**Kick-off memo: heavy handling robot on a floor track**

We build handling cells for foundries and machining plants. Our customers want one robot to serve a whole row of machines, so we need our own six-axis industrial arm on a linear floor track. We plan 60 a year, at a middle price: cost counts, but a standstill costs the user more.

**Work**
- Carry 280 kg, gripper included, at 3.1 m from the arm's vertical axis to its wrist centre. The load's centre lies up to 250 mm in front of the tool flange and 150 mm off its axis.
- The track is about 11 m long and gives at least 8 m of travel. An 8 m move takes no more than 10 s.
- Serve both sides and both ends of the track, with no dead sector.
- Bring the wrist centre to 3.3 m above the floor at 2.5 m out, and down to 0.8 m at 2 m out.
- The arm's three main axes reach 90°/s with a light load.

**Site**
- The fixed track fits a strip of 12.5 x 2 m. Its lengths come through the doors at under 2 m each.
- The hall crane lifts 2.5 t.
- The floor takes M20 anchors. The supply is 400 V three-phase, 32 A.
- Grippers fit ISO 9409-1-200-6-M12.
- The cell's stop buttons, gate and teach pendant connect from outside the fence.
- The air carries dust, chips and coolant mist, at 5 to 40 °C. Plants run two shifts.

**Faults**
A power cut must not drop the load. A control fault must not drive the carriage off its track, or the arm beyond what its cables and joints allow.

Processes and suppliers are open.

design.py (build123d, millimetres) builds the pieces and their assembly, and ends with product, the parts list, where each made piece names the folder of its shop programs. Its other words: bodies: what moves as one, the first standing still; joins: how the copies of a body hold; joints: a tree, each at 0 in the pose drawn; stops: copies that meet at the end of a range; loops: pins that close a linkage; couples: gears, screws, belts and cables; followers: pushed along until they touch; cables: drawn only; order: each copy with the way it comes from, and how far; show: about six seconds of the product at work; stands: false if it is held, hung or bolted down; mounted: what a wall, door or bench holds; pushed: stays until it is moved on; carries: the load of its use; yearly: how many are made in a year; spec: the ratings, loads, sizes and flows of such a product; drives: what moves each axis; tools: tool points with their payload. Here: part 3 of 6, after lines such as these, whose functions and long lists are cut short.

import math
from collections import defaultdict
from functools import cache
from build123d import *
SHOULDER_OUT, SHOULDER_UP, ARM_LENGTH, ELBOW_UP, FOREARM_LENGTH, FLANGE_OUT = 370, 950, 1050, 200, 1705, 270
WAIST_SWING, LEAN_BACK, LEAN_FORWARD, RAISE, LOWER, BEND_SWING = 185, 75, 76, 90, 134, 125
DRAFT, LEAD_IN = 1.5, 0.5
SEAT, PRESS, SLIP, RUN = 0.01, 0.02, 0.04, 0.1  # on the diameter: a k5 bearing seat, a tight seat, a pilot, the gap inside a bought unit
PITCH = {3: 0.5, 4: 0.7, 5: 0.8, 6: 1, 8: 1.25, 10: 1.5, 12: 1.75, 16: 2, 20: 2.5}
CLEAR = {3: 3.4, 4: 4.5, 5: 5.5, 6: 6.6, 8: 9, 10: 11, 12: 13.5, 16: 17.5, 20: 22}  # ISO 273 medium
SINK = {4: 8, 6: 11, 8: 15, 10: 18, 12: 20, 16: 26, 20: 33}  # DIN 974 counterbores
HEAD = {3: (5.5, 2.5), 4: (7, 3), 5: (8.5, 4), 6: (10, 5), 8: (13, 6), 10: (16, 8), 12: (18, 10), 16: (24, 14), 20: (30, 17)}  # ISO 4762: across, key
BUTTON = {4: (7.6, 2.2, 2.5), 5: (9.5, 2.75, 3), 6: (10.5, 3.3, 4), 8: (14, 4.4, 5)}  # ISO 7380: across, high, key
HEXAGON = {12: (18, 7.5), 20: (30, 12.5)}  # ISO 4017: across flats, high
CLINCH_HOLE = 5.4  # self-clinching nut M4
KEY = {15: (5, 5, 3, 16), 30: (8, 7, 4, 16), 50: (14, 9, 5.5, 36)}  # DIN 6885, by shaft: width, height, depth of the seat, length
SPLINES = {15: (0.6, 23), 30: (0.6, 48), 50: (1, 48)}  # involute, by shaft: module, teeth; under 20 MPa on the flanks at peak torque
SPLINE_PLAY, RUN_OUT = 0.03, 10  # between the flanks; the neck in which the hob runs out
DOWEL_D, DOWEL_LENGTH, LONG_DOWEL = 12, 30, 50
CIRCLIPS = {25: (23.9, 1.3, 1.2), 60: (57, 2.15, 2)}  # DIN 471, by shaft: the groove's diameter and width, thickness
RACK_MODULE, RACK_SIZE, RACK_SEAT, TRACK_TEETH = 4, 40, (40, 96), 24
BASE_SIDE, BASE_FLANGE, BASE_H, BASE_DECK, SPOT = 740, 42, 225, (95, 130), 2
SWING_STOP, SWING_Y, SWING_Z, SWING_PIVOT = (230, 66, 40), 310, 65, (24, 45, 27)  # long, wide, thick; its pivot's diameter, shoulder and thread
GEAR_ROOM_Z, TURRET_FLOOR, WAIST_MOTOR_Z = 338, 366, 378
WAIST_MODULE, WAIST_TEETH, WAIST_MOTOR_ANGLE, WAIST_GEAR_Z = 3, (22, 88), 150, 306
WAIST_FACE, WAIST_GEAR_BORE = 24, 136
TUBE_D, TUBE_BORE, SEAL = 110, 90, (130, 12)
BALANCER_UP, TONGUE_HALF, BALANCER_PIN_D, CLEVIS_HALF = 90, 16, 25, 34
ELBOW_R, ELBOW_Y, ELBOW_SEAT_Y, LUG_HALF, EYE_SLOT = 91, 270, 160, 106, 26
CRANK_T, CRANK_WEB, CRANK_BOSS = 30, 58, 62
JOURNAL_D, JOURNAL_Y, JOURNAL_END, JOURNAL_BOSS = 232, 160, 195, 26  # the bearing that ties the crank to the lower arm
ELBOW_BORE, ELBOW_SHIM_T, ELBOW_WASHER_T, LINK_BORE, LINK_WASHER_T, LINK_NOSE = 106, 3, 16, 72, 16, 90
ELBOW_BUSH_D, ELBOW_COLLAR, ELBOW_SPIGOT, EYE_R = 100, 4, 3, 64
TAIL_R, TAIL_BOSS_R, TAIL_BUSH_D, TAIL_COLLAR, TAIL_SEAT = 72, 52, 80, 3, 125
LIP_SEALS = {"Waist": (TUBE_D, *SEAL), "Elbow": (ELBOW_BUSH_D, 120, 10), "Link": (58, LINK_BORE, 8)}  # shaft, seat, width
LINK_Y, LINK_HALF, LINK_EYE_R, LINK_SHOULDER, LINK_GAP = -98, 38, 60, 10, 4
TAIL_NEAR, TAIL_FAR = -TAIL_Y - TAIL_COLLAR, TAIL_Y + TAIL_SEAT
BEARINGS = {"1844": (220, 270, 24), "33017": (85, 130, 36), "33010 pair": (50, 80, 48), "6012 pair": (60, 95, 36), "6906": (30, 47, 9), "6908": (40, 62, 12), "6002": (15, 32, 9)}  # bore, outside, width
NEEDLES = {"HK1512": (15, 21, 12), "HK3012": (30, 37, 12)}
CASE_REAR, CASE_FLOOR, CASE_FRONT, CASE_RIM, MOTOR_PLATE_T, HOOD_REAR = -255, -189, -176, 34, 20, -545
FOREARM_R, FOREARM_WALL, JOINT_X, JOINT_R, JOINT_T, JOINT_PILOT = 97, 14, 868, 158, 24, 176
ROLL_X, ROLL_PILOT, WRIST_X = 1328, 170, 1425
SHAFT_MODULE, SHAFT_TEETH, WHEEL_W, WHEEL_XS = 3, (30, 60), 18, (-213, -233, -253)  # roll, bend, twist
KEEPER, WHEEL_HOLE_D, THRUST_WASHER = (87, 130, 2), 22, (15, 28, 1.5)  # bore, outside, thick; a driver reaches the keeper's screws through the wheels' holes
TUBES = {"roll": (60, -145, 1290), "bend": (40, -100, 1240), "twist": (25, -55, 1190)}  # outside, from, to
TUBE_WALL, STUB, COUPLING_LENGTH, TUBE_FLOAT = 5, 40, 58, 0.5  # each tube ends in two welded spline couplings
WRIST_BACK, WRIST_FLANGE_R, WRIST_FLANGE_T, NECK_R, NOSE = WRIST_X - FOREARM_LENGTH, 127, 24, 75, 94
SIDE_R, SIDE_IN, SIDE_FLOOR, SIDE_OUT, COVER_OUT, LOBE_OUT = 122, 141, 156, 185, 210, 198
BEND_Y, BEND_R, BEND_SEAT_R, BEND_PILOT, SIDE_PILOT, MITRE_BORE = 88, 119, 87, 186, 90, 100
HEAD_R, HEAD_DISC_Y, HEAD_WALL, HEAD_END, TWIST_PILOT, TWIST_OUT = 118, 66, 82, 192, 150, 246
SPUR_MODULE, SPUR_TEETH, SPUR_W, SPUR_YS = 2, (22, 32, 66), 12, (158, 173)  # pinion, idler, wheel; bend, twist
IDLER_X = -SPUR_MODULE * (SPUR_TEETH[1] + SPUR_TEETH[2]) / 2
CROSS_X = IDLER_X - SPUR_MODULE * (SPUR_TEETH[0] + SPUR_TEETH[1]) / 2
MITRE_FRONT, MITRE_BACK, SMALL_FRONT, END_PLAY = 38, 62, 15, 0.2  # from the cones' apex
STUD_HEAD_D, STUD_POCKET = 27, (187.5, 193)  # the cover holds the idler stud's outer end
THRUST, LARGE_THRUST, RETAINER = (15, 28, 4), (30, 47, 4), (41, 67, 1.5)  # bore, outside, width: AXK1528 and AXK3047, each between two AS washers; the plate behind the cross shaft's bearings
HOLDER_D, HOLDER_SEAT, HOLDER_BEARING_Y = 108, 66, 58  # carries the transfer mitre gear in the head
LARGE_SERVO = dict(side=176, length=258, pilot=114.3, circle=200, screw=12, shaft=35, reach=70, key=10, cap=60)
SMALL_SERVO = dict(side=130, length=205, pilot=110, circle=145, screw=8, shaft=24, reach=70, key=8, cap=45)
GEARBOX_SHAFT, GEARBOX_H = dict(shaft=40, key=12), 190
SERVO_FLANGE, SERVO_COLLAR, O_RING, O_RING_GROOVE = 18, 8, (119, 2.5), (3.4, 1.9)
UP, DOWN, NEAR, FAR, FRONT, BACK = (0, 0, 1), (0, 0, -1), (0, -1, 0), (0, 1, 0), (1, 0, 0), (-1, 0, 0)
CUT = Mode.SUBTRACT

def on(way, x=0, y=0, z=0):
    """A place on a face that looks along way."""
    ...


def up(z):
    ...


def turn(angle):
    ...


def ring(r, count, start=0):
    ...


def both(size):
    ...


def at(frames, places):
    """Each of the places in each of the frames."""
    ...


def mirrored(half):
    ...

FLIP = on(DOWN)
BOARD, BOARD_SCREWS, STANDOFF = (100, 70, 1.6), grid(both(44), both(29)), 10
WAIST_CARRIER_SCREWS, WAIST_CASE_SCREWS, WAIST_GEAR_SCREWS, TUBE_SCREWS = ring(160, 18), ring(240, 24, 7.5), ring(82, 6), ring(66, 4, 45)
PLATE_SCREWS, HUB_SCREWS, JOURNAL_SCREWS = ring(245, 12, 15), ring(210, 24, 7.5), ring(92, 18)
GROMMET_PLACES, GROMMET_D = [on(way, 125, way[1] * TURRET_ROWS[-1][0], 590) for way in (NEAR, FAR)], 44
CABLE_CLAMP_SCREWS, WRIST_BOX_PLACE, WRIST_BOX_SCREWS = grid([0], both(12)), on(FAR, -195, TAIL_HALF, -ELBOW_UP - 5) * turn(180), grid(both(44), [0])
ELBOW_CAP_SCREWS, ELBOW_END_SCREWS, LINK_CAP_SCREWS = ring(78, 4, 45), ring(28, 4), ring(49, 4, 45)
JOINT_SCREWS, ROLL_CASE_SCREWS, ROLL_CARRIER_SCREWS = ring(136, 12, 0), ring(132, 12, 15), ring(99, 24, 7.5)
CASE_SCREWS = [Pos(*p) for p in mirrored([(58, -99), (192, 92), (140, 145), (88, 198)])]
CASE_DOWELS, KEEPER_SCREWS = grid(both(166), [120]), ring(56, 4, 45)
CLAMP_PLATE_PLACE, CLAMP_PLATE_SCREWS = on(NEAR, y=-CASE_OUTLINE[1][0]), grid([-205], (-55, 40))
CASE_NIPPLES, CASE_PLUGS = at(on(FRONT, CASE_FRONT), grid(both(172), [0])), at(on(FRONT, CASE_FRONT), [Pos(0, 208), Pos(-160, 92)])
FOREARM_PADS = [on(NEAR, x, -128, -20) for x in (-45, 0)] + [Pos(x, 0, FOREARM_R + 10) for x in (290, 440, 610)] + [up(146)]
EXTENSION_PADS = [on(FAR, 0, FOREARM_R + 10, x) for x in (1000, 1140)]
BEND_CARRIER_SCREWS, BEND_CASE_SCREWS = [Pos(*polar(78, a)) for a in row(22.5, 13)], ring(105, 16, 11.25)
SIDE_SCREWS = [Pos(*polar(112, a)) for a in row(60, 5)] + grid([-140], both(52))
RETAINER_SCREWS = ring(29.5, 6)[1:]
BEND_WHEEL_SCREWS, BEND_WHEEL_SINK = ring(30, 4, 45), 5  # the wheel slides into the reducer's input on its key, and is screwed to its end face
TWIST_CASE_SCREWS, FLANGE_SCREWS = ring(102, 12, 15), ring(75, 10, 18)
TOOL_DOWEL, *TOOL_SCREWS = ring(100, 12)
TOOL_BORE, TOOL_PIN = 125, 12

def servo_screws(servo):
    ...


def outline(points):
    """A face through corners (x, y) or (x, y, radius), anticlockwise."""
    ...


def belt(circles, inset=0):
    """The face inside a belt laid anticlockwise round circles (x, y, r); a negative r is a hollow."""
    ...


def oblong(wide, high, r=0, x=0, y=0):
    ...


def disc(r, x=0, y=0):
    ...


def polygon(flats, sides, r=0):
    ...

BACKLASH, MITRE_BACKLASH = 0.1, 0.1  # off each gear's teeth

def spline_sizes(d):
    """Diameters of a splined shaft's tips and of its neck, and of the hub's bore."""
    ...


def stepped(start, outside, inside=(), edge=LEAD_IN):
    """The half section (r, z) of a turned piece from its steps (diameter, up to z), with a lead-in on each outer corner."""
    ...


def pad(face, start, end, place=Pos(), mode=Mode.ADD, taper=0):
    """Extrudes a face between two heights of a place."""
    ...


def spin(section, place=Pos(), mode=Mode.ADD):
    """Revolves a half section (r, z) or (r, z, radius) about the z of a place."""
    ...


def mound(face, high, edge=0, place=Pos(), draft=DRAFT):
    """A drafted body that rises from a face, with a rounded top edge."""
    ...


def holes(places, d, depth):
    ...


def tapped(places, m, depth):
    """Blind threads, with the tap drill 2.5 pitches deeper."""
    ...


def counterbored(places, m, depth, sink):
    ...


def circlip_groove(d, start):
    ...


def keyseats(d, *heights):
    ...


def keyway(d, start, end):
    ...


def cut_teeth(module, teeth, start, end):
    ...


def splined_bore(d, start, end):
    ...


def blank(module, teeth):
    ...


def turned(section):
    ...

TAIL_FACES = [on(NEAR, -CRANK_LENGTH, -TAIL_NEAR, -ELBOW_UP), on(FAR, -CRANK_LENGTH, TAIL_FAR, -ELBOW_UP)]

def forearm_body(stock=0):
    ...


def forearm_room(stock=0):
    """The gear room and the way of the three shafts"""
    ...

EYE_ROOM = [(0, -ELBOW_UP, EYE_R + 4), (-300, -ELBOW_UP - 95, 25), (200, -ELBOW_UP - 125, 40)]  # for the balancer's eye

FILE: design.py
@cache
def make_forearm():
    with BuildPart() as forearm:
        add(forearm_body())
        add(forearm_room(), mode=CUT)
        pad(belt(EYE_ROOM), -EYE_SLOT, EYE_SLOT, on(NEAR), CUT)
        holes([on(NEAR, 0, -LUG_HALF, -ELBOW_UP)], ELBOW_BUSH_D, 2 * LUG_HALF)
        holes(TAIL_FACES[:1], TAIL_BUSH_D, TAIL_NEAR + TAIL_FAR)
        rear, front = on(FRONT, CASE_REAR), on(FRONT, JOINT_X)
        holes([on(BACK, CASE_FLOOR)], BEARINGS["6012 pair"][1] - PRESS, BEARINGS["6012 pair"][2])  # N7
        tapped(at(on(BACK, CASE_FLOOR), KEEPER_SCREWS), 5, 13)
        tapped(at(at(rear, CASE_SCREWS), [FLIP]), 10, 26)
        holes(at(at(rear, CASE_SCREWS[1:-1]), [FLIP]), 10 - PITCH[10], CASE_FRONT - CASE_REAR)
        holes(at(at(rear, CASE_DOWELS), [FLIP]), DOWEL_D, 20)
        holes([front], JOINT_PILOT, 8)
        holes(at(front, JOINT_SCREWS), 12, JOINT_T + 8)
        tapped(at(CLAMP_PLATE_PLACE, CLAMP_PLATE_SCREWS), 8, 15)
        tapped(FOREARM_PADS, 10, 12)
        holes(CASE_NIPPLES, 8, CASE_FRONT - CASE_FLOOR)
        tapped(CASE_PLUGS[:1], 8, 14)
        holes(CASE_PLUGS[1:], 8, CASE_FRONT - CASE_FLOOR)  # vents the gear room while it is greased
        tapped(at(WRIST_BOX_PLACE, WRIST_BOX_SCREWS), 6, 12)
    return forearm.part


EXTENSION_BORE, EXTENSION_T = 160, 22
EXTENSION = [(0, JOINT_X), (JOINT_R, JOINT_X), (JOINT_R, JOINT_X + EXTENSION_T), (FOREARM_R - 1, JOINT_X + EXTENSION_T, 18), (FOREARM_R - 1, ROLL_X - 80, 90),
             (108, ROLL_X - EXTENSION_T, 8), (JOINT_R + 2, ROLL_X - EXTENSION_T), (JOINT_R + 2, ROLL_X), (0, ROLL_X)]


def extension_pads():
    return [mound(disc(22), 18, 0, place * up(-18), 15) for place in EXTENSION_PADS]


@cache
def make_extension():
    with BuildPart() as tube:
        spin(EXTENSION)
        add(extension_pads())
        pad(disc(JOINT_PILOT / 2 - SLIP), JOINT_X - 6, JOINT_X)
        holes([up(ROLL_X)], EXTENSION_BORE, ROLL_X)
        holes([up(ROLL_X)], ROLL_PILOT, 8)
        holes(at(on(DOWN, z=JOINT_X), JOINT_SCREWS), CLEAR[12], EXTENSION_T)
        holes(at(up(ROLL_X), ROLL_CASE_SCREWS), CLEAR[10], EXTENSION_T)
        tapped(EXTENSION_PADS, 10, 12)
    return tube.part


# ================================================================ wrist castings
NECK = [(WRIST_FLANGE_R, WRIST_BACK + WRIST_FLANGE_T, 3), (NECK_R, WRIST_BACK + WRIST_FLANGE_T, 10),
        (NECK_R, -146, 50), (52, -NOSE, 8), (0, -NOSE)]
# The lobe behind the round side cover holds the two cross shafts
SIDE_OUTLINE = [(0, 0, SIDE_R), (-140, 36, 32), (CROSS_X, 0, 42), (-140, -36, 32)]
LOBE = [(IDLER_X, 0, 45), (CROSS_X, 0, 37)]
GEAR_POCKET = [(0, 0, 90), (-95, 52, -14), (CROSS_X, 0, 34), (-95, -52, -14)]
FLANGE_THREAD = Rot(-15, 0, 0) * on(NEAR, WRIST_BACK + WRIST_FLANGE_T / 2, -WRIST_FLANGE_R)
NECK_INLET, NECK_DRAIN = on(FAR, -200, NECK_R), on(DOWN, CROSS_X - 20, 0, -NECK_R)  # grease goes in beside the input mitre, and out below the mesh
WEB_ROWS = [(20, -165, 55, 66), (70, -158, 52, 70), (110, -146, 52, 76), (SIDE_IN + 8, -130, 58, 70)]  # y, x, half long, half high


@cache
def wrist_body(stock=0):
    with BuildPart() as body:
        loft([on(NEAR, x, -y) * turn(90) * Face(Wire([Edge.make_ellipse(high, long)])) for y, x, long, high in WEB_ROWS])
        spin([(0, 0), (BEND_R + 4, 0), (BEND_R + 4, SIDE_IN + 1, 8), (0, SIDE_IN + 1)], on(NEAR), CUT)
        spin([(0, WRIST_BACK - stock), (WRIST_FLANGE_R, WRIST_BACK - stock)] + NECK, on(FRONT))
        pad(belt(SIDE_OUTLINE), SIDE_IN + 1, SIDE_OUT + stock, on(NEAR))
        pad(disc(BEND_SEAT_R), SIDE_IN - stock, SIDE_OUT, on(NEAR))
    return body.part


@cache
def wrist_room():
    """The room for the two nested pairs of mitre gears"""
    with BuildPart() as room:
        spin([(0, CROSS_X - MITRE_BACK - 4), (52, CROSS_X - MITRE_BACK - 4), (52, CROSS_X), (0, CROSS_X)], on(FRONT))
        spin([(0, -36), (49.5, -36, 14), (49.5, 44), (40, 54), (26, 54), (26, MITRE_BACK - 3), (0, MITRE_BACK - 3)], on(NEAR, CROSS_X))
    return room.part


@cache
def make_wrist_body():
    with BuildPart() as wrist:
        add(wrist_body())
        add(wrist_room(), mode=CUT)
        back, floor = on(BACK, WRIST_BACK), on(NEAR, y=-SIDE_FLOOR)
        holes([back], MITRE_BORE, CROSS_X - MITRE_BACK - WRIST_BACK)
        holes([back], 121, 5)
        holes(at(back, ROLL_CARRIER_SCREWS), CLEAR[10], WRIST_FLANGE_T)
        pad(belt(GEAR_POCKET), SIDE_FLOOR, SIDE_OUT, on(NEAR), CUT)
        holes([floor], SIDE_PILOT, SIDE_FLOOR - SIDE_IN)
        holes(at(floor, BEND_CARRIER_SCREWS), CLEAR[8], SIDE_FLOOR - SIDE_IN)
        holes([floor * Pos(IDLER_X, 0)], 15 - PRESS, SIDE_FLOOR - SIDE_IN)
        holes([floor * Pos(CROSS_X, 0)], BEARINGS["6906"][1] - PRESS, SIDE_FLOOR - MITRE_BACK)  # N7
        holes([floor * Pos(CROSS_X, 0)], 42, SIDE_FLOOR - MITRE_FRONT)
        tapped(at(floor * Pos(CROSS_X, 0), RETAINER_SCREWS), 4, 10)
        tapped(at(on(NEAR, y=-SIDE_OUT), SIDE_SCREWS), 8, 15)
        holes([NECK_INLET], SINK[8], SPOT)
        holes([NECK_INLET], 8, 26)
        holes([NECK_DRAIN], 10, 26)
        tapped([FLANGE_THREAD], 6, 10)
    return wrist.part


COVER_FLANGE_T = 8


def cover_body(stock=0):
    with BuildPart() as body:
        add(mound(belt(SIDE_OUTLINE, -stock * math.tan(math.radians(DRAFT))), COVER_FLANGE_T + stock, 2, up(SIDE_OUT - stock)))
        spin([(0, SIDE_OUT + 1), (103, SIDE_OUT + 1), (100, COVER_OUT, 7), (0, COVER_OUT)])
        add(mound(belt(LOBE), LOBE_OUT - SIDE_OUT - 1, 7, up(SIDE_OUT + 1), 5))
    return body.part


def cover_room(stock=0):
    with BuildPart() as room:
        spin([(0, SIDE_OUT - 6), (95, SIDE_OUT - 6), (92, COVER_OUT - 9, 4), (0, COVER_OUT - 9)])
        add(mound(belt([(IDLER_X, 0, 38), (CROSS_X, 0, 29)]), LOBE_OUT - SIDE_OUT, 3, up(SIDE_OUT - 6), 3))
        pad(disc(20, IDLER_X), STUD_POCKET[0] - stock, COVER_OUT, mode=CUT)
    return room.part


@cache
def make_wrist_cover():
    with BuildPart() as cover:
        add(cover_body())
        add(cover_room(), mode=CUT)
        holes(at(up(SIDE_OUT + COVER_FLANGE_T), SIDE_SCREWS), CLEAR[8], COVER_FLANGE_T)
        holes([up(COVER_OUT)], 8, 10)
        pad(disc(STUD_HEAD_D / 2, IDLER_X), *STUD_POCKET, mode=CUT)
    return cover.part


HEAD_SKIN = [(0, -HEAD_END), (HEAD_R, -HEAD_END), (HEAD_R, -62, 130), (52, 62, 56), (0, 62)]
HEAD_DRAIN = on(FAR, 0, HEAD_R, -140)  # the grease outlet
HEAD_THREAD = on(NEAR, 50, -110, -154)
SCOOP = [(0, -260), (NECK_R + 4, -260), (NECK_R + 4, -144, 54), (58, 13 - NOSE, 12), (0, 13 - NOSE)]


def head_body(stock=0):
    with BuildPart() as body:
        spin([(p[0], p[1] - stock) for p in HEAD_SKIN[:2]] + HEAD_SKIN[2:])
        pad(oblong(40, 36, 6, HEAD_R - 6), -HEAD_END - stock, 22 - HEAD_END)  # the lug against which the twist is mastered
        pad(disc(SIDE_R + 6), BEND_Y - 4, SIDE_IN, on(NEAR), CUT)
        for swing in both(BEND_SWING):
            pad(outline(mirrored(SCOOP[1:-1])), 0, SIDE_IN, Rot(0, 180 + swing, 0) * on(NEAR), CUT)  # room for the web
        spin([(0, 20), (50, 20), (56, 50, 20), (86, HEAD_DISC_Y - 2, 6), (HEAD_R - 1, HEAD_DISC_Y + 1, 2), (HEAD_R - 1, BEND_Y + stock), (0, BEND_Y + stock)], on(NEAR))
        for swing in both(BEND_SWING):
            spin(SCOOP, Rot(0, 90 + swing, 0) * on(FRONT), CUT)  # room for the neck at each end of the bend
    return body.part


@cache
def head_room():
    with BuildPart() as room:
        spin([(0, -MITRE_BACK + 3), (26, -MITRE_BACK + 3), (26, -54), (52, -54, 2.5), (52, 20, 12), (0, 20)])
        spin([(0, 4), (MITRE_BORE / 2, 4, 12), (MITRE_BORE / 2, BEND_Y + 10), (0, BEND_Y + 10)], on(NEAR))
        loft([up(z) * oblong(wide, long, r, y=y) for z, wide, long, r, y in ((-HEAD_WALL, 50, 166, 20, 14), (-100, 50, 170, 20, 16), (-162, 132, 172, 56, 16))], ruled=True)
        pad(oblong(44, 50, 16, y=61), -85, -30)  # grease way
    return room.part


@cache
def make_wrist_head():
    with BuildPart() as head:
        add(head_body())
        add(head_room(), mode=CUT)
        side, end = on(NEAR, y=-BEND_Y), on(DOWN, z=-HEAD_END)
        holes([side], BEND_PILOT, 5)
        holes([side], HOLDER_D, BEND_Y - HOLDER_SEAT)
        tapped(at(side, BEND_CASE_SCREWS), 8, 13)
        holes([end], TWIST_PILOT, 32)
        holes([end], BEARINGS["6906"][1] - PRESS, HEAD_END - MITRE_BACK)  # N7
        holes([end], 42, HEAD_END - MITRE_FRONT)
        tapped(at(end, TWIST_CASE_SCREWS), 8, 14)
        holes([HEAD_DRAIN], 6, 20)
        tapped([HEAD_THREAD], 6, 14)
    return head.part


# ================================================================ pivots and caps
BORE_33017, OUT_33017, WIDE_33017 = BEARINGS["33017"]
BORE_33010, OUT_33010, WIDE_33010 = BEARINGS["33010 pair"]
ELBOW_END = ELBOW_SEAT_Y + WIDE_33017
LINK_SPACER_W = LINK_GAP + LINK_SHOULDER
LINK_STACK = LINK_SPACER_W + WIDE_33010

TUBE_LENGTH = WAIST_MOTOR_Z + 8 - BASE_DECK[0] - SPOT

CABLE_TUBE = stepped(-8, [(150, 0), (TUBE_D, TUBE_LENGTH)], [(TUBE_BORE, TUBE_LENGTH)], 1)
HUB_BEARING_Y = JOURNAL_END - BEARINGS["1844"][2]
HUB_JOURNAL = stepped(JOURNAL_Y, [(JOURNAL_D - 2 * RUN, HUB_BEARING_Y), (BEARINGS["1844"][0] + 2 * PRESS, JOURNAL_END)], [(150, JOURNAL_END)], 1)  # n6
ELBOW_SHAFT = stepped(ELBOW_SPIGOT - ELBOW_END, [(BORE_33017 - SLIP, ELBOW_END - ELBOW_SPIGOT)], edge=1)
ELBOW_SPACER = stepped(-EYE_SLOT, [(ELBOW_BUSH_D - RUN, EYE_SLOT)], [(BORE_33017, EYE_SLOT)])
ELBOW_BUSH = stepped(EYE_SLOT, [(ELBOW_BUSH_D + 4 * PRESS, LUG_HALF), (116, LUG_HALF + ELBOW_COLLAR)], [(BORE_33017, LUG_HALF + ELBOW_COLLAR)])
ELBOW_SLEEVE = stepped(LUG_HALF + ELBOW_COLLAR, [(LIP_SEALS["Elbow"][0], ELBOW_SEAT_Y - ELBOW_SHIM_T)], [(BORE_33017 + 0.2, ELBOW_SEAT_Y - ELBOW_SHIM_T)])
ELBOW_SHIM = stepped(-ELBOW_SHIM_T, [(98, 0)], [(BORE_33017 + 0.2, 0)], 0)
ELBOW_WASHER = stepped(-ELBOW_SPIGOT, [(BORE_33017 - RUN, 0), (98, ELBOW_WASHER_T)])
ELBOW_CAP = stepped(-4, [(OUT_33017 - RUN, 0), (2 * ELBOW_R + 4, 10)], edge=1)
CRANK_PIN, TAIL_PIN = (stepped(2, [(BORE_33010 - SLIP, seat + LINK_STACK), (59, seat + LINK_STACK + 10)], edge=1) for seat in (CRANK_BOSS, TAIL_SEAT))
LINK_SPACER = stepped(0, [(LIP_SEALS["Link"][0], LINK_SPACER_W)], [(BORE_33010 + 0.2, LINK_SPACER_W)])
LINK_WASHER = stepped(0, [(90, LINK_WASHER_T)], [(CLEAR[20], LINK_WASHER_T)])
TAIL_BUSH = stepped(0, [(96, TAIL_COLLAR), (TAIL_BUSH_D + 4 * PRESS, TAIL_SEAT)], [(BORE_33010, TAIL_SEAT)])
LINK_CAP = stepped(LINK_SHOULDER + WIDE_33010 - 2 * LINK_HALF, [(OUT_33010 - RUN, 0), (114, 6)], [(70, -2), (0, 6)])
PIN_GRIP, PIN_END = CLEVIS_HALF + END_PLAY, CLEVIS_HALF + 5
BALANCER_PIN = stepped(-PIN_END, [(32, -PIN_GRIP), (BALANCER_PIN_D - PRESS, PIN_END)], edge=1)
SHAFT_WASHER = stepped(0, [(52, 4)], [(CLEAR[8], 4)])
TOOL_FLANGE = [(0, TWIST_OUT - 4), (44, TWIST_OUT - 4), (45 - PRESS, TWIST_OUT - 3), (45 - PRESS, TWIST_OUT), (110, TWIST_OUT), (125, FLANGE_OUT - 9), (125, FLANGE_OUT - 1), (124, FLANGE_OUT),
               (TOOL_BORE / 2 + 1, FLANGE_OUT), (TOOL_BORE / 2, FLANGE_OUT - 1), (TOOL_BORE / 2, FLANGE_OUT - 10), (0, FLANGE_OUT - 10)]


@cache
def make_cable_tube():
    with BuildPart() as tube:
        spin(CABLE_TUBE)
        holes(TUBE_SCREWS, CLEAR[6], 8)
    return tube.part


@cache
def make_hub_journal():
    """The rear link pulls with 57 kN at full reach; through this journal's bearing the force returns from crank to lower arm, and spares the reducers and the turret."""
    with BuildPart() as journal:
        spin(HUB_JOURNAL)
        counterbored(at(up(JOURNAL_END), JOURNAL_SCREWS), 12, JOURNAL_END - JOURNAL_Y, 13)
    return journal.part


@cache
def make_elbow_shaft():
    """72 MPa at full reach and 170 at peak torque; it tilts 1 to 3 minutes of arc in its bearings."""
    with BuildPart() as shaft:
        spin(ELBOW_SHAFT)
        tapped(at(at([Pos(), FLIP], [up(ELBOW_END - ELBOW_SPIGOT)]), ELBOW_END_SCREWS), 10, 27)
    return shaft.part


@cache
def make_elbow_bush():
    """Shrunk into each of the forearm's hubs, so that the shaft lies in steel."""
    return turned(ELBOW_BUSH)


@cache
def make_elbow_spacer():
    """Ground to the gap between the two bushes: it carries the clamp across the slot, and the balancer's eye turns on it."""
    return turned(ELBOW_SPACER)


@cache
def make_elbow_sleeve():
    return turned(ELBOW_SLEEVE)


@cache
def make_elbow_shim():
    """Each of the two is ground to the measured gap at assembly: they centre the forearm, and preload the bearings by 0.02 to 0.05."""
    return turned(ELBOW_SHIM)


@cache
def make_elbow_washer():
    """Its spigot seats on the shaft's end, and is ground so that the two washers nip the steel stack by 0.04: 45 kN, whatever the screws' torque."""
    with BuildPart() as washer:
        spin(ELBOW_WASHER)
        holes(at(up(ELBOW_WASHER_T), ELBOW_END_SCREWS), CLEAR[10], ELBOW_WASHER_T + ELBOW_SPIGOT)
    return washer.part


@cache
def make_elbow_cap():
    with BuildPart() as cap:
        spin(ELBOW_CAP)
        holes(at(up(10), ELBOW_CAP_SCREWS), CLEAR[8], 10)
    return cap.part


def link_pin(section):
    with BuildPart() as pin:
        spin(section)
        tapped([on(DOWN, z=2)], 20, 38)
    return pin.part


@cache
def make_crank_pin():
    return link_pin(CRANK_PIN)


@cache
def make_tail_pin():
    return link_pin(TAIL_PIN)


@cache
def make_tail_bush():
    """Shrunk into the tail: the aluminium bears 37 MPa at full reach and 102 at peak torque, and the pin's screw clamps only steel."""
    return turned(TAIL_BUSH)


@cache
def make_link_spacer():
    return turned(LINK_SPACER)


@cache
def make_link_washer():
    return turned(LINK_WASHER)


@cache
def make_link_cap():
    with BuildPart() as cap:
        spin(LINK_CAP)
        holes(at(up(6), LINK_CAP_SCREWS), CLEAR[6], 6)
    return cap.part


@cache
def make_balancer_pin():
    """It slides through the tongue. With the spring let down it is drawn by its M8 thread, and leaves through the hub's slot."""
    with BuildPart() as pin:
        spin(BALANCER_PIN)
        circlip_groove(BALANCER_PIN_D, PIN_GRIP)
        tapped([on(DOWN, z=-PIN_END)], 8, 10)
    return pin.part


@cache
def make_shaft_washer():
    return turned(SHAFT_WASHER)


@cache
def make_tool_flange():
    with BuildPart() as flange:
        spin(TOOL_FLANGE)
        face = up(FLANGE_OUT)
        counterbored(at(face, FLANGE_SCREWS), 10, FLANGE_OUT - TWIST_OUT, 11)
        holes(at(face, TOOL_SCREWS), 12, FLANGE_OUT - TWIST_OUT)
        holes([face * TOOL_DOWEL], TOOL_PIN, 14)
    return flange.part


# ================================================================ gears and shafts
TRACK_BORE, TRACK_FACE, TRACK_HUB = GEARBOX_SHAFT["shaft"], 44, 72
TRACK_PINION = stepped(0, [(blank(RACK_MODULE, TRACK_TEETH), TRACK_FACE), (70, TRACK_HUB)], [(TRACK_BORE, TRACK_HUB)])
WAIST_PINION = stepped(0, [(blank(WAIST_MODULE, WAIST_TEETH[0]), WAIST_FACE + 3), (54, 62)], [(LARGE_SERVO["shaft"], 62)])
WAIST_GEAR = stepped(0, [(blank(WAIST_MODULE, WAIST_TEETH[1]), WAIST_FACE)], [(WAIST_GEAR_BORE, WAIST_FACE)])
# Each wrist pinion's hub stands on its rotor's collar, which sets it against its own wheel, and is drawn there by a washer and the shaft's end screw
PINION_FOOT, PINION_END = (CASE_REAR - MOTOR_PLATE_T + reach for reach in (SERVO_COLLAR, SMALL_SERVO["reach"] + 1))
PINION_D, PINION_HUB, PINION_XS = blank(SHAFT_MODULE, SHAFT_TEETH[0]), 40, dict(zip(("End", "Middle", "Rear"), WHEEL_XS))
PINIONS = {name: stepped(PINION_FOOT, [(PINION_HUB, x), (PINION_D, x + WHEEL_W)], [(SMALL_SERVO["shaft"], PINION_END), (54, x + WHEEL_W)]) if name == "End"
           else stepped(PINION_FOOT, [(PINION_HUB, x), (PINION_D, x + WHEEL_W), (PINION_HUB, PINION_END)], [(SMALL_SERVO["shaft"], PINION_END)]) for name, x in PINION_XS.items()}
WHEEL_D = blank(SHAFT_MODULE, SHAFT_TEETH[1])
STUB_ENDS = {name: (start + STUB, end - STUB) for name, (_, start, end) in TUBES.items()}
STUB_NECKS = {name: (start + RUN_OUT + 2, end - RUN_OUT - 2) for name, (_, start, end) in TUBES.items()}
STUB_SHOULDERS = {name: (start - TUBE_FLOAT, end + TUBE_FLOAT) for name, (_, start, end) in TUBES.items()}
STUB_DS = {name: d - 2 * TUBE_WALL for name, (d, _, _) in TUBES.items()}
STUB_SPLINES = {name: [(d, *sorted(span)) for span in zip(STUB_NECKS[name], STUB_ENDS[name])] for name, d in STUB_DS.items()}
SPLINE_D, SPLINE_NECK, SPLINE_BORE = spline_sizes(30)
MITRE_NECK, HEAD_NECK = MITRE_BACK - RUN_OUT, HEAD_END - 28
MITRE_SPLINE, TRANSFER_SPLINE, HEAD_SPLINE = (30, MITRE_FRONT, MITRE_NECK), (30, MITRE_FRONT, MITRE_BACK), (30, HEAD_NECK, HEAD_END)


def rear_stub(name):
    """The steps of the neck and spline that drive a tube."""
    tip, neck, _ = spline_sizes(STUB_DS[name])
    return [(neck, STUB_NECKS[name][0]), (tip, STUB_ENDS[name][0])]


def front_stub(name):
    """The steps of the spline and neck that a tube drives."""
    tip, neck, _ = spline_sizes(STUB_DS[name])
    return [(tip, STUB_NECKS[name][1]), (neck, STUB_SHOULDERS[name][1])]


COUPLINGS = {name: stepped(0, [(TUBES[name][0], COUPLING_LENGTH)], [(spline_sizes(d)[2], STUB), (d + 1, COUPLING_LENGTH)]) for name, d in STUB_DS.items()}
THRUST_FLOOR = WHEEL_XS[0] + LARGE_THRUST[2]
ROLL_WHEEL = stepped(WHEEL_XS[0], [(WHEEL_D, WHEEL_XS[0] + WHEEL_W), (69, CASE_FLOOR), (60 + PRESS, STUB_SHOULDERS["roll"][0]), *rear_stub("roll")],
                     [(LARGE_THRUST[1] + 1, THRUST_FLOOR), (37, THRUST_FLOOR + 13), (32, STUB_ENDS["roll"][0] - 12), (37, STUB_ENDS["roll"][0])])
ROLL_CLIP_X = CASE_FLOOR + BEARINGS["6012 pair"][2]
SHAFT_WHEEL = stepped(0, [(WHEEL_D, WHEEL_W)], [(30, WHEEL_W)])
BEND_SPINDLE = stepped(WHEEL_XS[1], [(30 + 2 * PRESS, WHEEL_XS[1] + WHEEL_W), (LARGE_THRUST[1], WHEEL_XS[0] - END_PLAY), (30, STUB_SHOULDERS["bend"][0]), *rear_stub("bend")],
                       [(17, STUB_ENDS["bend"][0] - 12), (21, STUB_ENDS["bend"][0])])
TWIST_SHOULDER = WHEEL_XS[1] - END_PLAY - THRUST_WASHER[2]
TWIST_SPINDLE = stepped(CASE_REAR - 9, [(15 + SEAT, CASE_REAR), (20, CASE_REAR + 0.5), (34, WHEEL_XS[2]), (30 + 2 * PRESS, TWIST_SHOULDER),
                                        (15, STUB_SHOULDERS["twist"][0]), *rear_stub("twist")])
STEADY_BUSH = stepped(-10, [(STUB_DS["bend"] - END_PLAY, 10)], [(TUBES["twist"][0] + 0.5, 10)])
CROSS = FOREARM_LENGTH + CROSS_X
CARTRIDGE_END = CROSS - MITRE_BACK
CARTRIDGE = stepped(WRIST_X - 5, [(120 - SLIP, WRIST_X + 5), (MITRE_BORE - SLIP, CARTRIDGE_END - 1)], [(47, WRIST_X + 9), (42, CARTRIDGE_END - 9), (47, CARTRIDGE_END - 1)])
BEND_INPUT = stepped(STUB_ENDS["bend"][1], [*front_stub("bend"), (SPLINE_D, WRIST_X - 5), (34, WRIST_X), (30 + SEAT, CARTRIDGE_END), (SPLINE_NECK, CROSS - MITRE_NECK), (SPLINE_D, CROSS - MITRE_FRONT)],
                     [(21, STUB_ENDS["bend"][1] + 12), (17, CROSS - MITRE_FRONT - 12), (21, CROSS - MITRE_FRONT)])
BEND_INPUT_SPLINES = [STUB_SPLINES["bend"][1], (30, CROSS - MITRE_NECK, CROSS - MITRE_FRONT)]
TWIST_INPUT = stepped(STUB_ENDS["twist"][1], [*front_stub("twist"), (15, CROSS - SMALL_FRONT)], edge=0)
TWIST_COLLAR = stepped(-8, [(25, 0)], [(15 + SLIP, 0)])
SPUR_DS = [blank(SPUR_MODULE, teeth) for teeth in SPUR_TEETH]
MITRE_STUB = [(SPLINE_D, MITRE_NECK), (SPLINE_NECK, MITRE_BACK)]
BEND_CROSS = stepped(MITRE_FRONT, [*MITRE_STUB, (30 + SEAT, SIDE_FLOOR), (34, SPUR_YS[0]), (SPUR_DS[0], SPUR_YS[0] + SPUR_W)], [(21, MITRE_FRONT + 12), (17, SPUR_YS[0]), (21, SPUR_YS[0] + SPUR_W)])
TWIST_CROSS = stepped(SMALL_FRONT, [(15, SPUR_YS[0] + SPUR_W + END_PLAY), (26, SPUR_YS[1]), (SPUR_DS[0], SPUR_YS[1] + SPUR_W)])
CROSS_SPACER = stepped(MITRE_BACK + 9, [(47 - RUN, SIDE_FLOOR - 9)], [(42, SIDE_FLOOR - 9)])
IDLER_HUB = 1.4
IDLER = stepped(-IDLER_HUB, [(30, 0), (SPUR_DS[1], SPUR_W), (30, SPUR_W + IDLER_HUB)], [(21, SPUR_W + IDLER_HUB)])
STUD_HEAD = SPUR_YS[1] + SPUR_W + IDLER_HUB + END_PLAY
IDLER_STUD = stepped(SIDE_IN + 0.5, [(15, STUD_HEAD), (STUD_HEAD_D - PRESS, STUD_POCKET[1] - 0.5)])  # h5, like every needle raceway
HOLDER_FLOOR = HOLDER_BEARING_Y + BEARINGS["6908"][2]
GEAR_HOLDER = stepped(HOLDER_BEARING_Y, [(76, HOLDER_SEAT), (HOLDER_D + 2 * PRESS, BEND_Y - 4)], [(BEARINGS["6908"][1] - PRESS, HOLDER_FLOOR), (56, BEND_Y - 4)])
HEAD_SPACER = stepped(MITRE_BACK + 9, [(47 - RUN, HEAD_END - 36), (74, HEAD_END - 30)], [(42, HEAD_END - 30)])
SLEEVE_END, BEND_PILOT_END = MITRE_BACK + RUN_OUT + 4, SIDE_IN + 2
BEND_WHEEL = stepped(SLEEVE_END, [(50 - SLIP, BEND_PILOT_END), (69, SPUR_YS[0]), (SPUR_DS[2], SPUR_YS[0] + SPUR_W)], [(37, SLEEVE_END + 12), (32, SPUR_YS[0]), (37, SPUR_YS[0] + SPUR_W)])
TWIST_WHEEL = stepped(SPUR_YS[0] + SPUR_W + END_PLAY, [(46, SPUR_YS[1]), (SPUR_DS[2], SPUR_YS[1] + SPUR_W), (46, SPUR_YS[1] + 20)], [(30 - 2 * PRESS, SPUR_YS[1] + 20)])
TRANSFER_SHAFT = stepped(MITRE_FRONT, [(SPLINE_D, MITRE_BACK), (SPLINE_NECK, MITRE_BACK + RUN_OUT), (44, SLEEVE_END - END_PLAY), (30, SPUR_YS[1] + 20)])
HEAD_SHAFT = stepped(MITRE_FRONT, [*MITRE_STUB, (30 + SEAT, MITRE_BACK + 9), (34, HEAD_NECK - RUN_OUT - 6), (SPLINE_NECK, HEAD_NECK), (SPLINE_D, HEAD_END)])
SMALL_KEY, BEND_KEY, TWIST_KEY = SMALL_FRONT + 10, SIDE_IN - 22, SPUR_YS[1] + 9


def keyed_gear(section, module, teeth, start, end, bore):
    spin(section)
    cut_teeth(module, teeth, start, end)
    keyway(bore, min(z for _, z in section), max(z for _, z in section))


def drive_shaft(section, keys=(), splines=()):
    with BuildPart() as shaft:
        spin(section)
        for d, z in keys:
            keyseats(d, z)
        for d, start, end in splines:
            cut_teeth(*SPLINES[d], start, end)
    return shaft.part


@cache
def make_track_pinion():
    with BuildPart() as pinion:
        keyed_gear(TRACK_PINION, RACK_MODULE, TRACK_TEETH, 0, TRACK_FACE, TRACK_BORE)
    return pinion.part


@cache
def make_waist_pinion():
    with BuildPart() as pinion:
        keyed_gear(WAIST_PINION, WAIST_MODULE, WAIST_TEETH[0], 0, WAIST_FACE + 3, LARGE_SERVO["shaft"])
    return pinion.part


@cache
def make_waist_gear():
    with BuildPart() as wheel:
        spin(WAIST_GEAR)
        cut_teeth(WAIST_MODULE, WAIST_TEETH[1], 0, WAIST_FACE)
        counterbored(at(up(WAIST_FACE), WAIST_GEAR_SCREWS), 8, WAIST_FACE, 9)
    return wheel.part


def motor_pinion(name):
    with BuildPart() as pinion:
        keyed_gear(PINIONS[name], SHAFT_MODULE, SHAFT_TEETH[0], PINION_XS[name], PINION_XS[name] + WHEEL_W, SMALL_SERVO["shaft"])
    return pinion.part


@cache
def make_end_pinion():
    return motor_pinion("End")


@cache
def make_middle_pinion():
    return motor_pinion("Middle")


@cache
def make_rear_pinion():
    return motor_pinion("Rear")


@cache
def make_roll_wheel():
    with BuildPart() as wheel:
        add(drive_shaft(ROLL_WHEEL, splines=STUB_SPLINES["roll"][:1]))
        cut_teeth(SHAFT_MODULE, SHAFT_TEETH[1], WHEEL_XS[0], WHEEL_XS[0] + WHEEL_W)
        circlip_groove(BEARINGS["6012 pair"][0], ROLL_CLIP_X)
        holes(at(up(WHEEL_XS[0] + WHEEL_W), KEEPER_SCREWS), WHEEL_HOLE_D, WHEEL_W)
    return wheel.part


@cache
def make_shaft_wheel():
    with BuildPart() as wheel:
        keyed_gear(SHAFT_WHEEL, SHAFT_MODULE, SHAFT_TEETH[1], 0, WHEEL_W, 30)
        holes(at(up(WHEEL_W), KEEPER_SCREWS), WHEEL_HOLE_D, WHEEL_W)
    return wheel.part


@cache
def make_bearing_keeper():
    """Holds the outer rings of the 6012 pair against their shoulder, warm or cold."""
    bore, outside, thick = KEEPER
    with BuildPart() as plate:
        pad(disc(outside / 2), 0, thick)
        holes([up(thick)], bore, thick)
        holes(at(up(thick), KEEPER_SCREWS), CLEAR[5], thick)
    return plate.part


@cache
def make_bend_spindle():
    return drive_shaft(BEND_SPINDLE, [(30, WHEEL_XS[1] + WHEEL_W / 2)], STUB_SPLINES["bend"][:1])


@cache
def make_twist_spindle():
    return drive_shaft(TWIST_SPINDLE, [(30, WHEEL_XS[2] + WHEEL_W / 2)], STUB_SPLINES["twist"][:1])


def coupling(name):
    """Broached through; its plain end is butt-welded to the tube."""
    with BuildPart() as sleeve:
        spin(COUPLINGS[name])
        splined_bore(STUB_DS[name], 0, COUPLING_LENGTH)
    return sleeve.part


@cache
def make_roll_coupling():
    return coupling("roll")


@cache
def make_bend_coupling():
    return coupling("bend")


@cache
def make_twist_coupling():
    return coupling("twist")


def drive_tube(name):
    d, start, end = TUBES[name]
    with BuildPart() as tube:
        pad(disc(d / 2), start + COUPLING_LENGTH, end - COUPLING_LENGTH)
        holes([up(end)], STUB_DS[name], end - start)
    return tube.part


@cache
def make_roll_tube():
    return drive_tube("roll")


@cache
def make_bend_tube():
    return drive_tube("bend")


@cache
def make_twist_tube():
    return drive_tube("twist")


@cache
def make_steady_bush():
    """Sits in the bend tube, and keeps the twist tube from whirling at 1950 rpm."""
    return turned(STEADY_BUSH)


@cache
def make_bearing_cartridge():
    return turned(CARTRIDGE)


@cache
def make_bend_input_shaft():
    return drive_shaft(BEND_INPUT, splines=BEND_INPUT_SPLINES)


@cache
def make_twist_input_shaft():
    return drive_shaft(TWIST_INPUT, [(15, CROSS - SMALL_KEY)], STUB_SPLINES["twist"][1:])


@cache
def make_twist_collar():
    """Keeps the twist input shaft from sliding into mesh when the wrist points down."""
    return turned(TWIST_COLLAR)


@cache
def make_bend_cross_shaft():
    with BuildPart() as shaft:
        add(drive_shaft(BEND_CROSS, splines=[MITRE_SPLINE]))
        cut_teeth(SPUR_MODULE, SPUR_TEETH[0], SPUR_YS[0], SPUR_YS[0] + SPUR_W)
    return shaft.part


@cache
def make_twist_cross_shaft():
    with BuildPart() as shaft:
        add(drive_shaft(TWIST_CROSS, [(15, SMALL_KEY)]))
        cut_teeth(SPUR_MODULE, SPUR_TEETH[0], SPUR_YS[1], SPUR_YS[1] + SPUR_W)
    return shaft.part


@cache
def make_cross_spacer():
    return turned(CROSS_SPACER)


@cache
def make_bearing_retainer():
    """Takes the thrust of both cross shafts, 1 kN at peak."""
    bore, outside, thick = RETAINER
    with BuildPart() as plate:
        pad(disc(outside / 2), 0, thick)
        holes([up(thick)], bore, thick)
        holes(at(up(thick), RETAINER_SCREWS), CLEAR[4], thick)
    return plate.part


@cache
def make_idler():
    with BuildPart() as idler:
        spin(IDLER)
        cut_teeth(SPUR_MODULE, SPUR_TEETH[1], 0, SPUR_W)
    return idler.part


@cache
def make_idler_stud():
    return turned(IDLER_STUD)


@cache
def make_bend_wheel():
    with BuildPart() as wheel:
        add(drive_shaft(BEND_WHEEL, [(50, BEND_KEY)]))
        cut_teeth(SPUR_MODULE, SPUR_TEETH[2], SPUR_YS[0], SPUR_YS[0] + SPUR_W)
        counterbored(at(up(SPUR_YS[0] + SPUR_W), BEND_WHEEL_SCREWS), 4, SPUR_YS[0] + SPUR_W - BEND_PILOT_END, BEND_WHEEL_SINK)
    return wheel.part


@cache
def make_twist_wheel():
    with BuildPart() as wheel:
        keyed_gear(TWIST_WHEEL, SPUR_MODULE, SPUR_TEETH[2], SPUR_YS[1], SPUR_YS[1] + SPUR_W, 30)
    return wheel.part


@cache
def make_transfer_shaft():
    return drive_shaft(TRANSFER_SHAFT, [(30, TWIST_KEY)], [TRANSFER_SPLINE])


@cache
def make_head_shaft():
    return drive_shaft(HEAD_SHAFT, splines=[MITRE_SPLINE, HEAD_SPLINE])


@cache
def make_head_spacer():
    """Passes the mitre's thrust, 1 kN at peak, from the head shaft's bearing to the twist reducer's case."""
    return turned(HEAD_SPACER)


@cache
def make_gear_holder():
    """Its bearing centres the transfer mitre gear and takes its thrust; the bend reducer's case backs it."""
    return turned(GEAR_HOLDER)


# ================================================================ standard parts
def shank(m, length):
    return [(0, -length), (m / 2 - 0.6, -length), (m / 2, 0.6 - length), (m / 2, 0)]


@cache
def make_screw(m, length):
    """ISO 4762"""
    head, key = HEAD[m]
    with BuildPart() as screw:
        spin(shank(m, length) + [(head / 2, 0), (head / 2, 0.9 * m), (0.44 * head, m), (0, m)])
        pad(polygon(key, 6), 0.45 * m, m, mode=CUT)
    return screw.part


@cache
def make_button_screw(m, length):
    """ISO 7380"""
    head, high, key = BUTTON[m]
    with BuildPart() as screw:
        spin(shank(m, length) + [(head / 2, 0), (head / 2, 0.15 * high), (0.4 * head, 0.6 * high), (0.23 * head, high), (0, high)])
        pad(polygon(key, 6), 0.4 * high, high, mode=CUT)
    return screw.part


@cache
def make_hex_bolt(m, length):
    """ISO 4017, threaded up to the head"""
    flats, high = HEXAGON[m]
    with BuildPart() as bolt:
        spin(shank(m, length) + [(0, 0)])
        pad(polygon(flats, 6), 0, high)
    return bolt.part


@cache
def make_washer(m):
    """ISO 7089"""
    outside, thick = {20: (37, 3), 24: (44, 4)}[m]
    return turned(stepped(0, [(outside, thick)], [(m + 1, thick)], 0))


@cache
def make_shoulder_screw():
    """ISO 7379"""
    d, shoulder, thread = SWING_PIVOT
    with BuildPart() as screw:
        spin(shank(20, thread) + [(d / 2 - SLIP, 0), (d / 2 - SLIP, shoulder), (18, shoulder), (18, shoulder + 16), (0, shoulder + 16)])
        pad(polygon(12, 6), shoulder + 8, shoulder + 16, mode=CUT)
    return screw.part


@cache
def make_set_screw(m, length):
    """ISO 4026"""
    with BuildPart() as screw:
        spin(shank(m, length) + [(0, 0)])
        pad(polygon(m / 2, 6), -0.6 * m, 0, mode=CUT)
    return screw.part


@cache
def make_nut(m):
    """ISO 4032"""
    flats, high = {6: (10, 5.2), 8: (13, 6.8), 12: (18, 10.8)}[m]
    with BuildPart() as nut:
        pad(polygon(flats, 6), 0, high)
        holes([up(high)], m, high)
    return nut.part


@cache
def make_clinch_nut():
    return turned(stepped(-0.9, [(CLINCH_HOLE, 0), (7.9, 2)], [(4, 2)], 0))


@cache
def make_earth_stud():
    return turned([(0, 0), (3, 0), (3, 15.4), (2.4, 16), (0, 16)])


LUG_T, LUG_LENGTH = 1, 22


@cache
def make_earth_lug():
    with BuildPart() as lug:
        pad(belt([(0, 0, 6), (LUG_LENGTH - 6, 0, 3)]), 0, LUG_T)
        pad(disc(3, 0, 3.4), LUG_LENGTH - 10, LUG_LENGTH, on(FRONT))
        holes([up(LUG_T)], CLEAR[6], LUG_T)
    return lug.part


@cache
def make_dowel(length):
    return turned(stepped(0, [(DOWEL_D, length)], edge=1.2))


@cache
def make_standoff():
    return turned([(1.5, 0), (2.1, 0), (2.1, STANDOFF), (1.5, STANDOFF)])


@cache
def make_key(d):
    wide, high, _, long = KEY[d]
    with BuildPart() as key:
        pad(belt([(0, y, wide / 2) for y in both((long - wide) / 2)]), 0, high)
    return key.part


@cache
def make_ring(bearing, outer):
    bore, outside, wide = BEARINGS[bearing]
    r, gap = bore / 2 + 0.16 * (outside - bore), RUN / 2 * outer
    race = [(r + gap, 0), (r + gap, wide / 3 - gap), (r + 2 + gap, wide / 3 - gap), (r + 2 + gap, 2 * wide / 3 + gap), (r + gap, 2 * wide / 3 + gap), (r + gap, wide)]
    return turned([(outside / 2, 0), (outside / 2, wide)] + race[::-1] if outer else race + [(bore / 2, wide), (bore / 2, 0)])


@cache
def make_needle_bearing(size):
    bore, outside, wide = NEEDLES[size]
    return turned(stepped(0, [(outside + SLIP, wide)], [(bore + 0.03, wide)]))  # the needle circle is F7


@cache
def make_thrust_bearing(size):
    bore, outside, wide = size
    return turned(stepped(0, [(outside, wide - SLIP)], [(bore + RUN, wide - SLIP)], 0.2))


@cache
def make_circlip(d):
    """DIN 471"""
    floor, _, thick = CIRCLIPS[d]
    wide = 1 + 0.08 * d
    with BuildPart() as clip:
        pad(disc(floor / 2 + 0.75 * wide, -wide / 4), 0, thick)
        for y in both(0.9 * wide):
            pad(disc(0.7 * wide, floor / 2 + 0.6 * wide, y), 0, thick)
            pad(disc(1, floor / 2 + 0.6 * wide, y), 0, thick, mode=CUT)
        holes([up(thick)], floor, thick)
        pad(oblong(d, 0.6 * wide, x=d / 2), 0, thick, mode=CUT)
    return clip.part


@cache
def make_o_ring():
    with BuildPart() as seal:
        Torus((O_RING[0] + O_RING[1]) / 2, O_RING[1] / 2)
    return seal.part


@cache
def make_lip_seal(name):
    shaft, seat, wide = LIP_SEALS[name]
    r, outer = shaft / 2, seat / 2
    return turned([(r, 2), (r + 2, 2), (r + 2, wide - 3), (outer - 2, wide - 3), (outer - 2, 0), (outer, 0), (outer, wide), (r, wide)])


@cache
def make_eyebolt(m):
    """DIN 580"""
    with BuildPart() as eye:
        spin(shank(m, 1.5 * m) + [(m, 0), (m, 0.3 * m), (0.6 * m, 0.7 * m), (0, 0.7 * m)])
        with Locations(on(NEAR, z=1.8 * m)):
            Torus(1.4 * m, 0.38 * m)
    return eye.part


@cache
def make_grease_nipple():
    with BuildPart() as nipple:
        spin(shank(8, 6) + [(2.5, 4), (2.5, 7), (3.3, 8.5), (2, 11), (0, 11)])
        pad(polygon(10, 6), 0, 4)
    return nipple.part


@cache
def make_grommet(wall):
    r = GROMMET_D / 2
    return turned([(r - 7, -wall - 3), (r - 1, -wall - 3), (r + 1.5, -wall), (r, -wall), (r, 0), (r + 5, 0), (r + 4, 6), (r - 4, 14), (r - 7, 14)])


@cache
def make_harness_sleeve():
    """Lines each mouth of the cable tube"""
    r = TUBE_BORE / 2
    return turned([(r - 2, -20), (r, -20), (r, 0), (r + 7, 0), (r + 7, 5, 2), (r - 2, 5, 4)])


@cache
def make_blind_plug():
    r = GROMMET_D / 2
    return turned([(0, -8), (r, -8), (r, 0), (r + 6, 0), (r + 6, 10), (12, 14), (12, 36), (0, 36)])


def mitre_gear(module, teeth, face, shaft, front, *hub):
    """A mitre gear with its cones' apex at the origin and a tooth on +x; its hub has two steps (diameter, up to z)."""
    cone, half = module * teeth / 2 * math.sqrt(2), math.sqrt(0.5)
    toe = 1 - face / cone

    def spot(size, height):
        return size * half * (cone + height), size * half * (cone - height)

    def gap(size):
        flank = [(h, math.pi * module / 4 + MITRE_BACKLASH / 2 + h * math.tan(math.radians(20)) + 0.09 * h * h / module) for h in (-1.25 * module, 0, 1.3 * module)]
        return Face(Wire.make_polygon([(spot(size, h)[0], size * w, spot(size, h)[1]) for h, w in flank + [(h, -w) for h, w in flank[::-1]]]))

    inner, heel = spot(toe, -2 * module), spot(1, -3 * module)
    (wide, step), (narrow, back) = hub
    bore = SPLINE_BORE if shaft == 30 else shaft + SLIP
    with BuildPart() as wheel:
        spin([(bore / 2, front), (inner[0] - 1, front), inner, spot(toe, module), spot(1, module), heel, (wide / 2, heel[1]), (wide / 2, step), (narrow / 2, step), (narrow / 2, back), (bore / 2, back)])
        cutter = Solid.make_loft([gap(toe - 0.05).outer_wire(), gap(1.05).outer_wire()], ruled=True)
        add([turn(360 * (k + 0.5) / teeth) * cutter for k in range(teeth)], mode=CUT)
        (splined_bore if shaft == 30 else keyway)(shaft, 0, back)
    return wheel.part


MITRE_TEETH, SMALL_TEETH = 30, 20


@cache
def make_large_mitre():
    return mitre_gear(3, MITRE_TEETH, 17, 30, MITRE_FRONT, (46, HOLDER_BEARING_Y), (35, MITRE_BACK))


@cache
def make_transfer_mitre():
    return mitre_gear(3, MITRE_TEETH, 17, 30, MITRE_FRONT, (46, HOLDER_BEARING_Y), (BEARINGS["6908"][0] + SEAT, HOLDER_FLOOR))


@cache
def make_small_mitre():
    back = MITRE_FRONT - THRUST[2]
    return mitre_gear(2.5, SMALL_TEETH, 11, 15, SMALL_FRONT, (30, back - 1), (THRUST[1], back))


# ================================================================ motors and reducers
def rotor_section(servo, gap):
    r, core, long = servo["shaft"] / 2 + 5 + gap, servo["side"] / 4 + gap, servo["length"]
    return [(0, -SERVO_COLLAR), (r, -SERVO_COLLAR), (r, 30 - gap), (core, 30 - gap), (core, long - 70 + gap), (r, long - 70 + gap), (r, long - 10 + gap), (0, long - 10 + gap)]


def servo_plug(servo):
    """Where the power and brake lead plugs in."""
    return on(NEAR, 0, -servo["side"] / 2, servo["length"] - 32)


def stator(servo, plug):
    side, long = servo["side"], servo["length"]
    with BuildPart() as case:
        pad(oblong(side, side, side / 10), 0, SERVO_FLANGE)
        pad(polygon(side - 4, 8, 6), SERVO_FLANGE, long - 64)  # windings
        pad(polygon(side, 8, 10), long - 64, long)  # brake
        pad(disc(servo["pilot"] / 2 - SLIP), -5, 0)
        pad(oblong(46, 46, 5), -4, 4, servo_plug(servo))
        pad(disc(20), 4, plug, servo_plug(servo))
        holes(at(up(SERVO_FLANGE), servo_screws(servo)), CLEAR[servo["screw"]], SERVO_FLANGE)
        spin(rotor_section(servo, RUN / 2), mode=CUT)
    return case.part


def output_shaft(servo, start, end):
    """A keyed shaft end with a centre thread."""
    r, wide = servo["shaft"] / 2, servo["key"] - SLIP
    spin(stepped(start, [(2 * r - PRESS, end)]))
    pad(belt([(0, z, wide / 2) for z in (start + 8, end - 10)]), r - 4, r + 3, on(FRONT))
    holes([on(DOWN, z=start)], 8, 22)


def rotor(servo):
    with BuildPart() as shaft:
        output_shaft(servo, -servo["reach"], 1 - SERVO_COLLAR)
        spin(rotor_section(servo, 0))
    return shaft.part


def encoder(servo):
    side, long, high = servo["side"], servo["length"], servo["cap"]
    with BuildPart() as cap:
        add(mound(polygon(side - 4, 8, 14), 0.5 * high, 6, up(long), 8))
        add(mound(oblong(0.62 * side, 0.7 * side, 0.2 * side), 0.5 * high, 8, up(long + 0.5 * high), 10))
        pad(disc(11), -12, 12, on(NEAR, 0, 4 - side / 2, long + 0.25 * high + 2))  # plug
        for place in ring(0.41 * side, 4):
            pad(disc(4), long + 0.5 * high - 1, long + 0.5 * high + 3, place)  # screw heads
        pad(oblong(0.22 * side, 0.1 * side, 3, y=-0.2 * side), long + high - 4, long + high, mode=CUT)  # service port
    return cap.part


@cache
def make_large_stator():
    return stator(LARGE_SERVO, 70)


@cache
def make_large_rotor():
    return rotor(LARGE_SERVO)


@cache
def make_large_encoder():
    return encoder(LARGE_SERVO)


@cache
def make_small_stator():
    return stator(SMALL_SERVO, 14)


@cache
def make_small_rotor():
    return rotor(SMALL_SERVO)


@cache
def make_small_encoder():
    return encoder(SMALL_SERVO)


def race(r, start, end, outer=False):
    gap, third = RUN / 2 * outer, (end - start) / 3
    line = [(r + gap, start), (r + gap, start + third - gap), (r + 4 + gap, start + third - gap), (r + 4 + gap, end - third + gap), (r + gap, end - third + gap), (r + gap, end)]
    return line[::-1] if outer else line


def grease_plug(r, angle, z):
    """A flush socket plug in a reducer's case."""
    place = turn(angle) * on(FRONT, r, 0, z)
    pad(disc(8), -3, 6, place, CUT)
    pad(disc(6), -3, -0.5, place)
    pad(polygon(5, 6), -3, 0, place, CUT)

def threaded(threads):
    for places, m, depth in threads:
        holes(places, m, depth)


WAIST_CASE_Z = BASE_H + 5
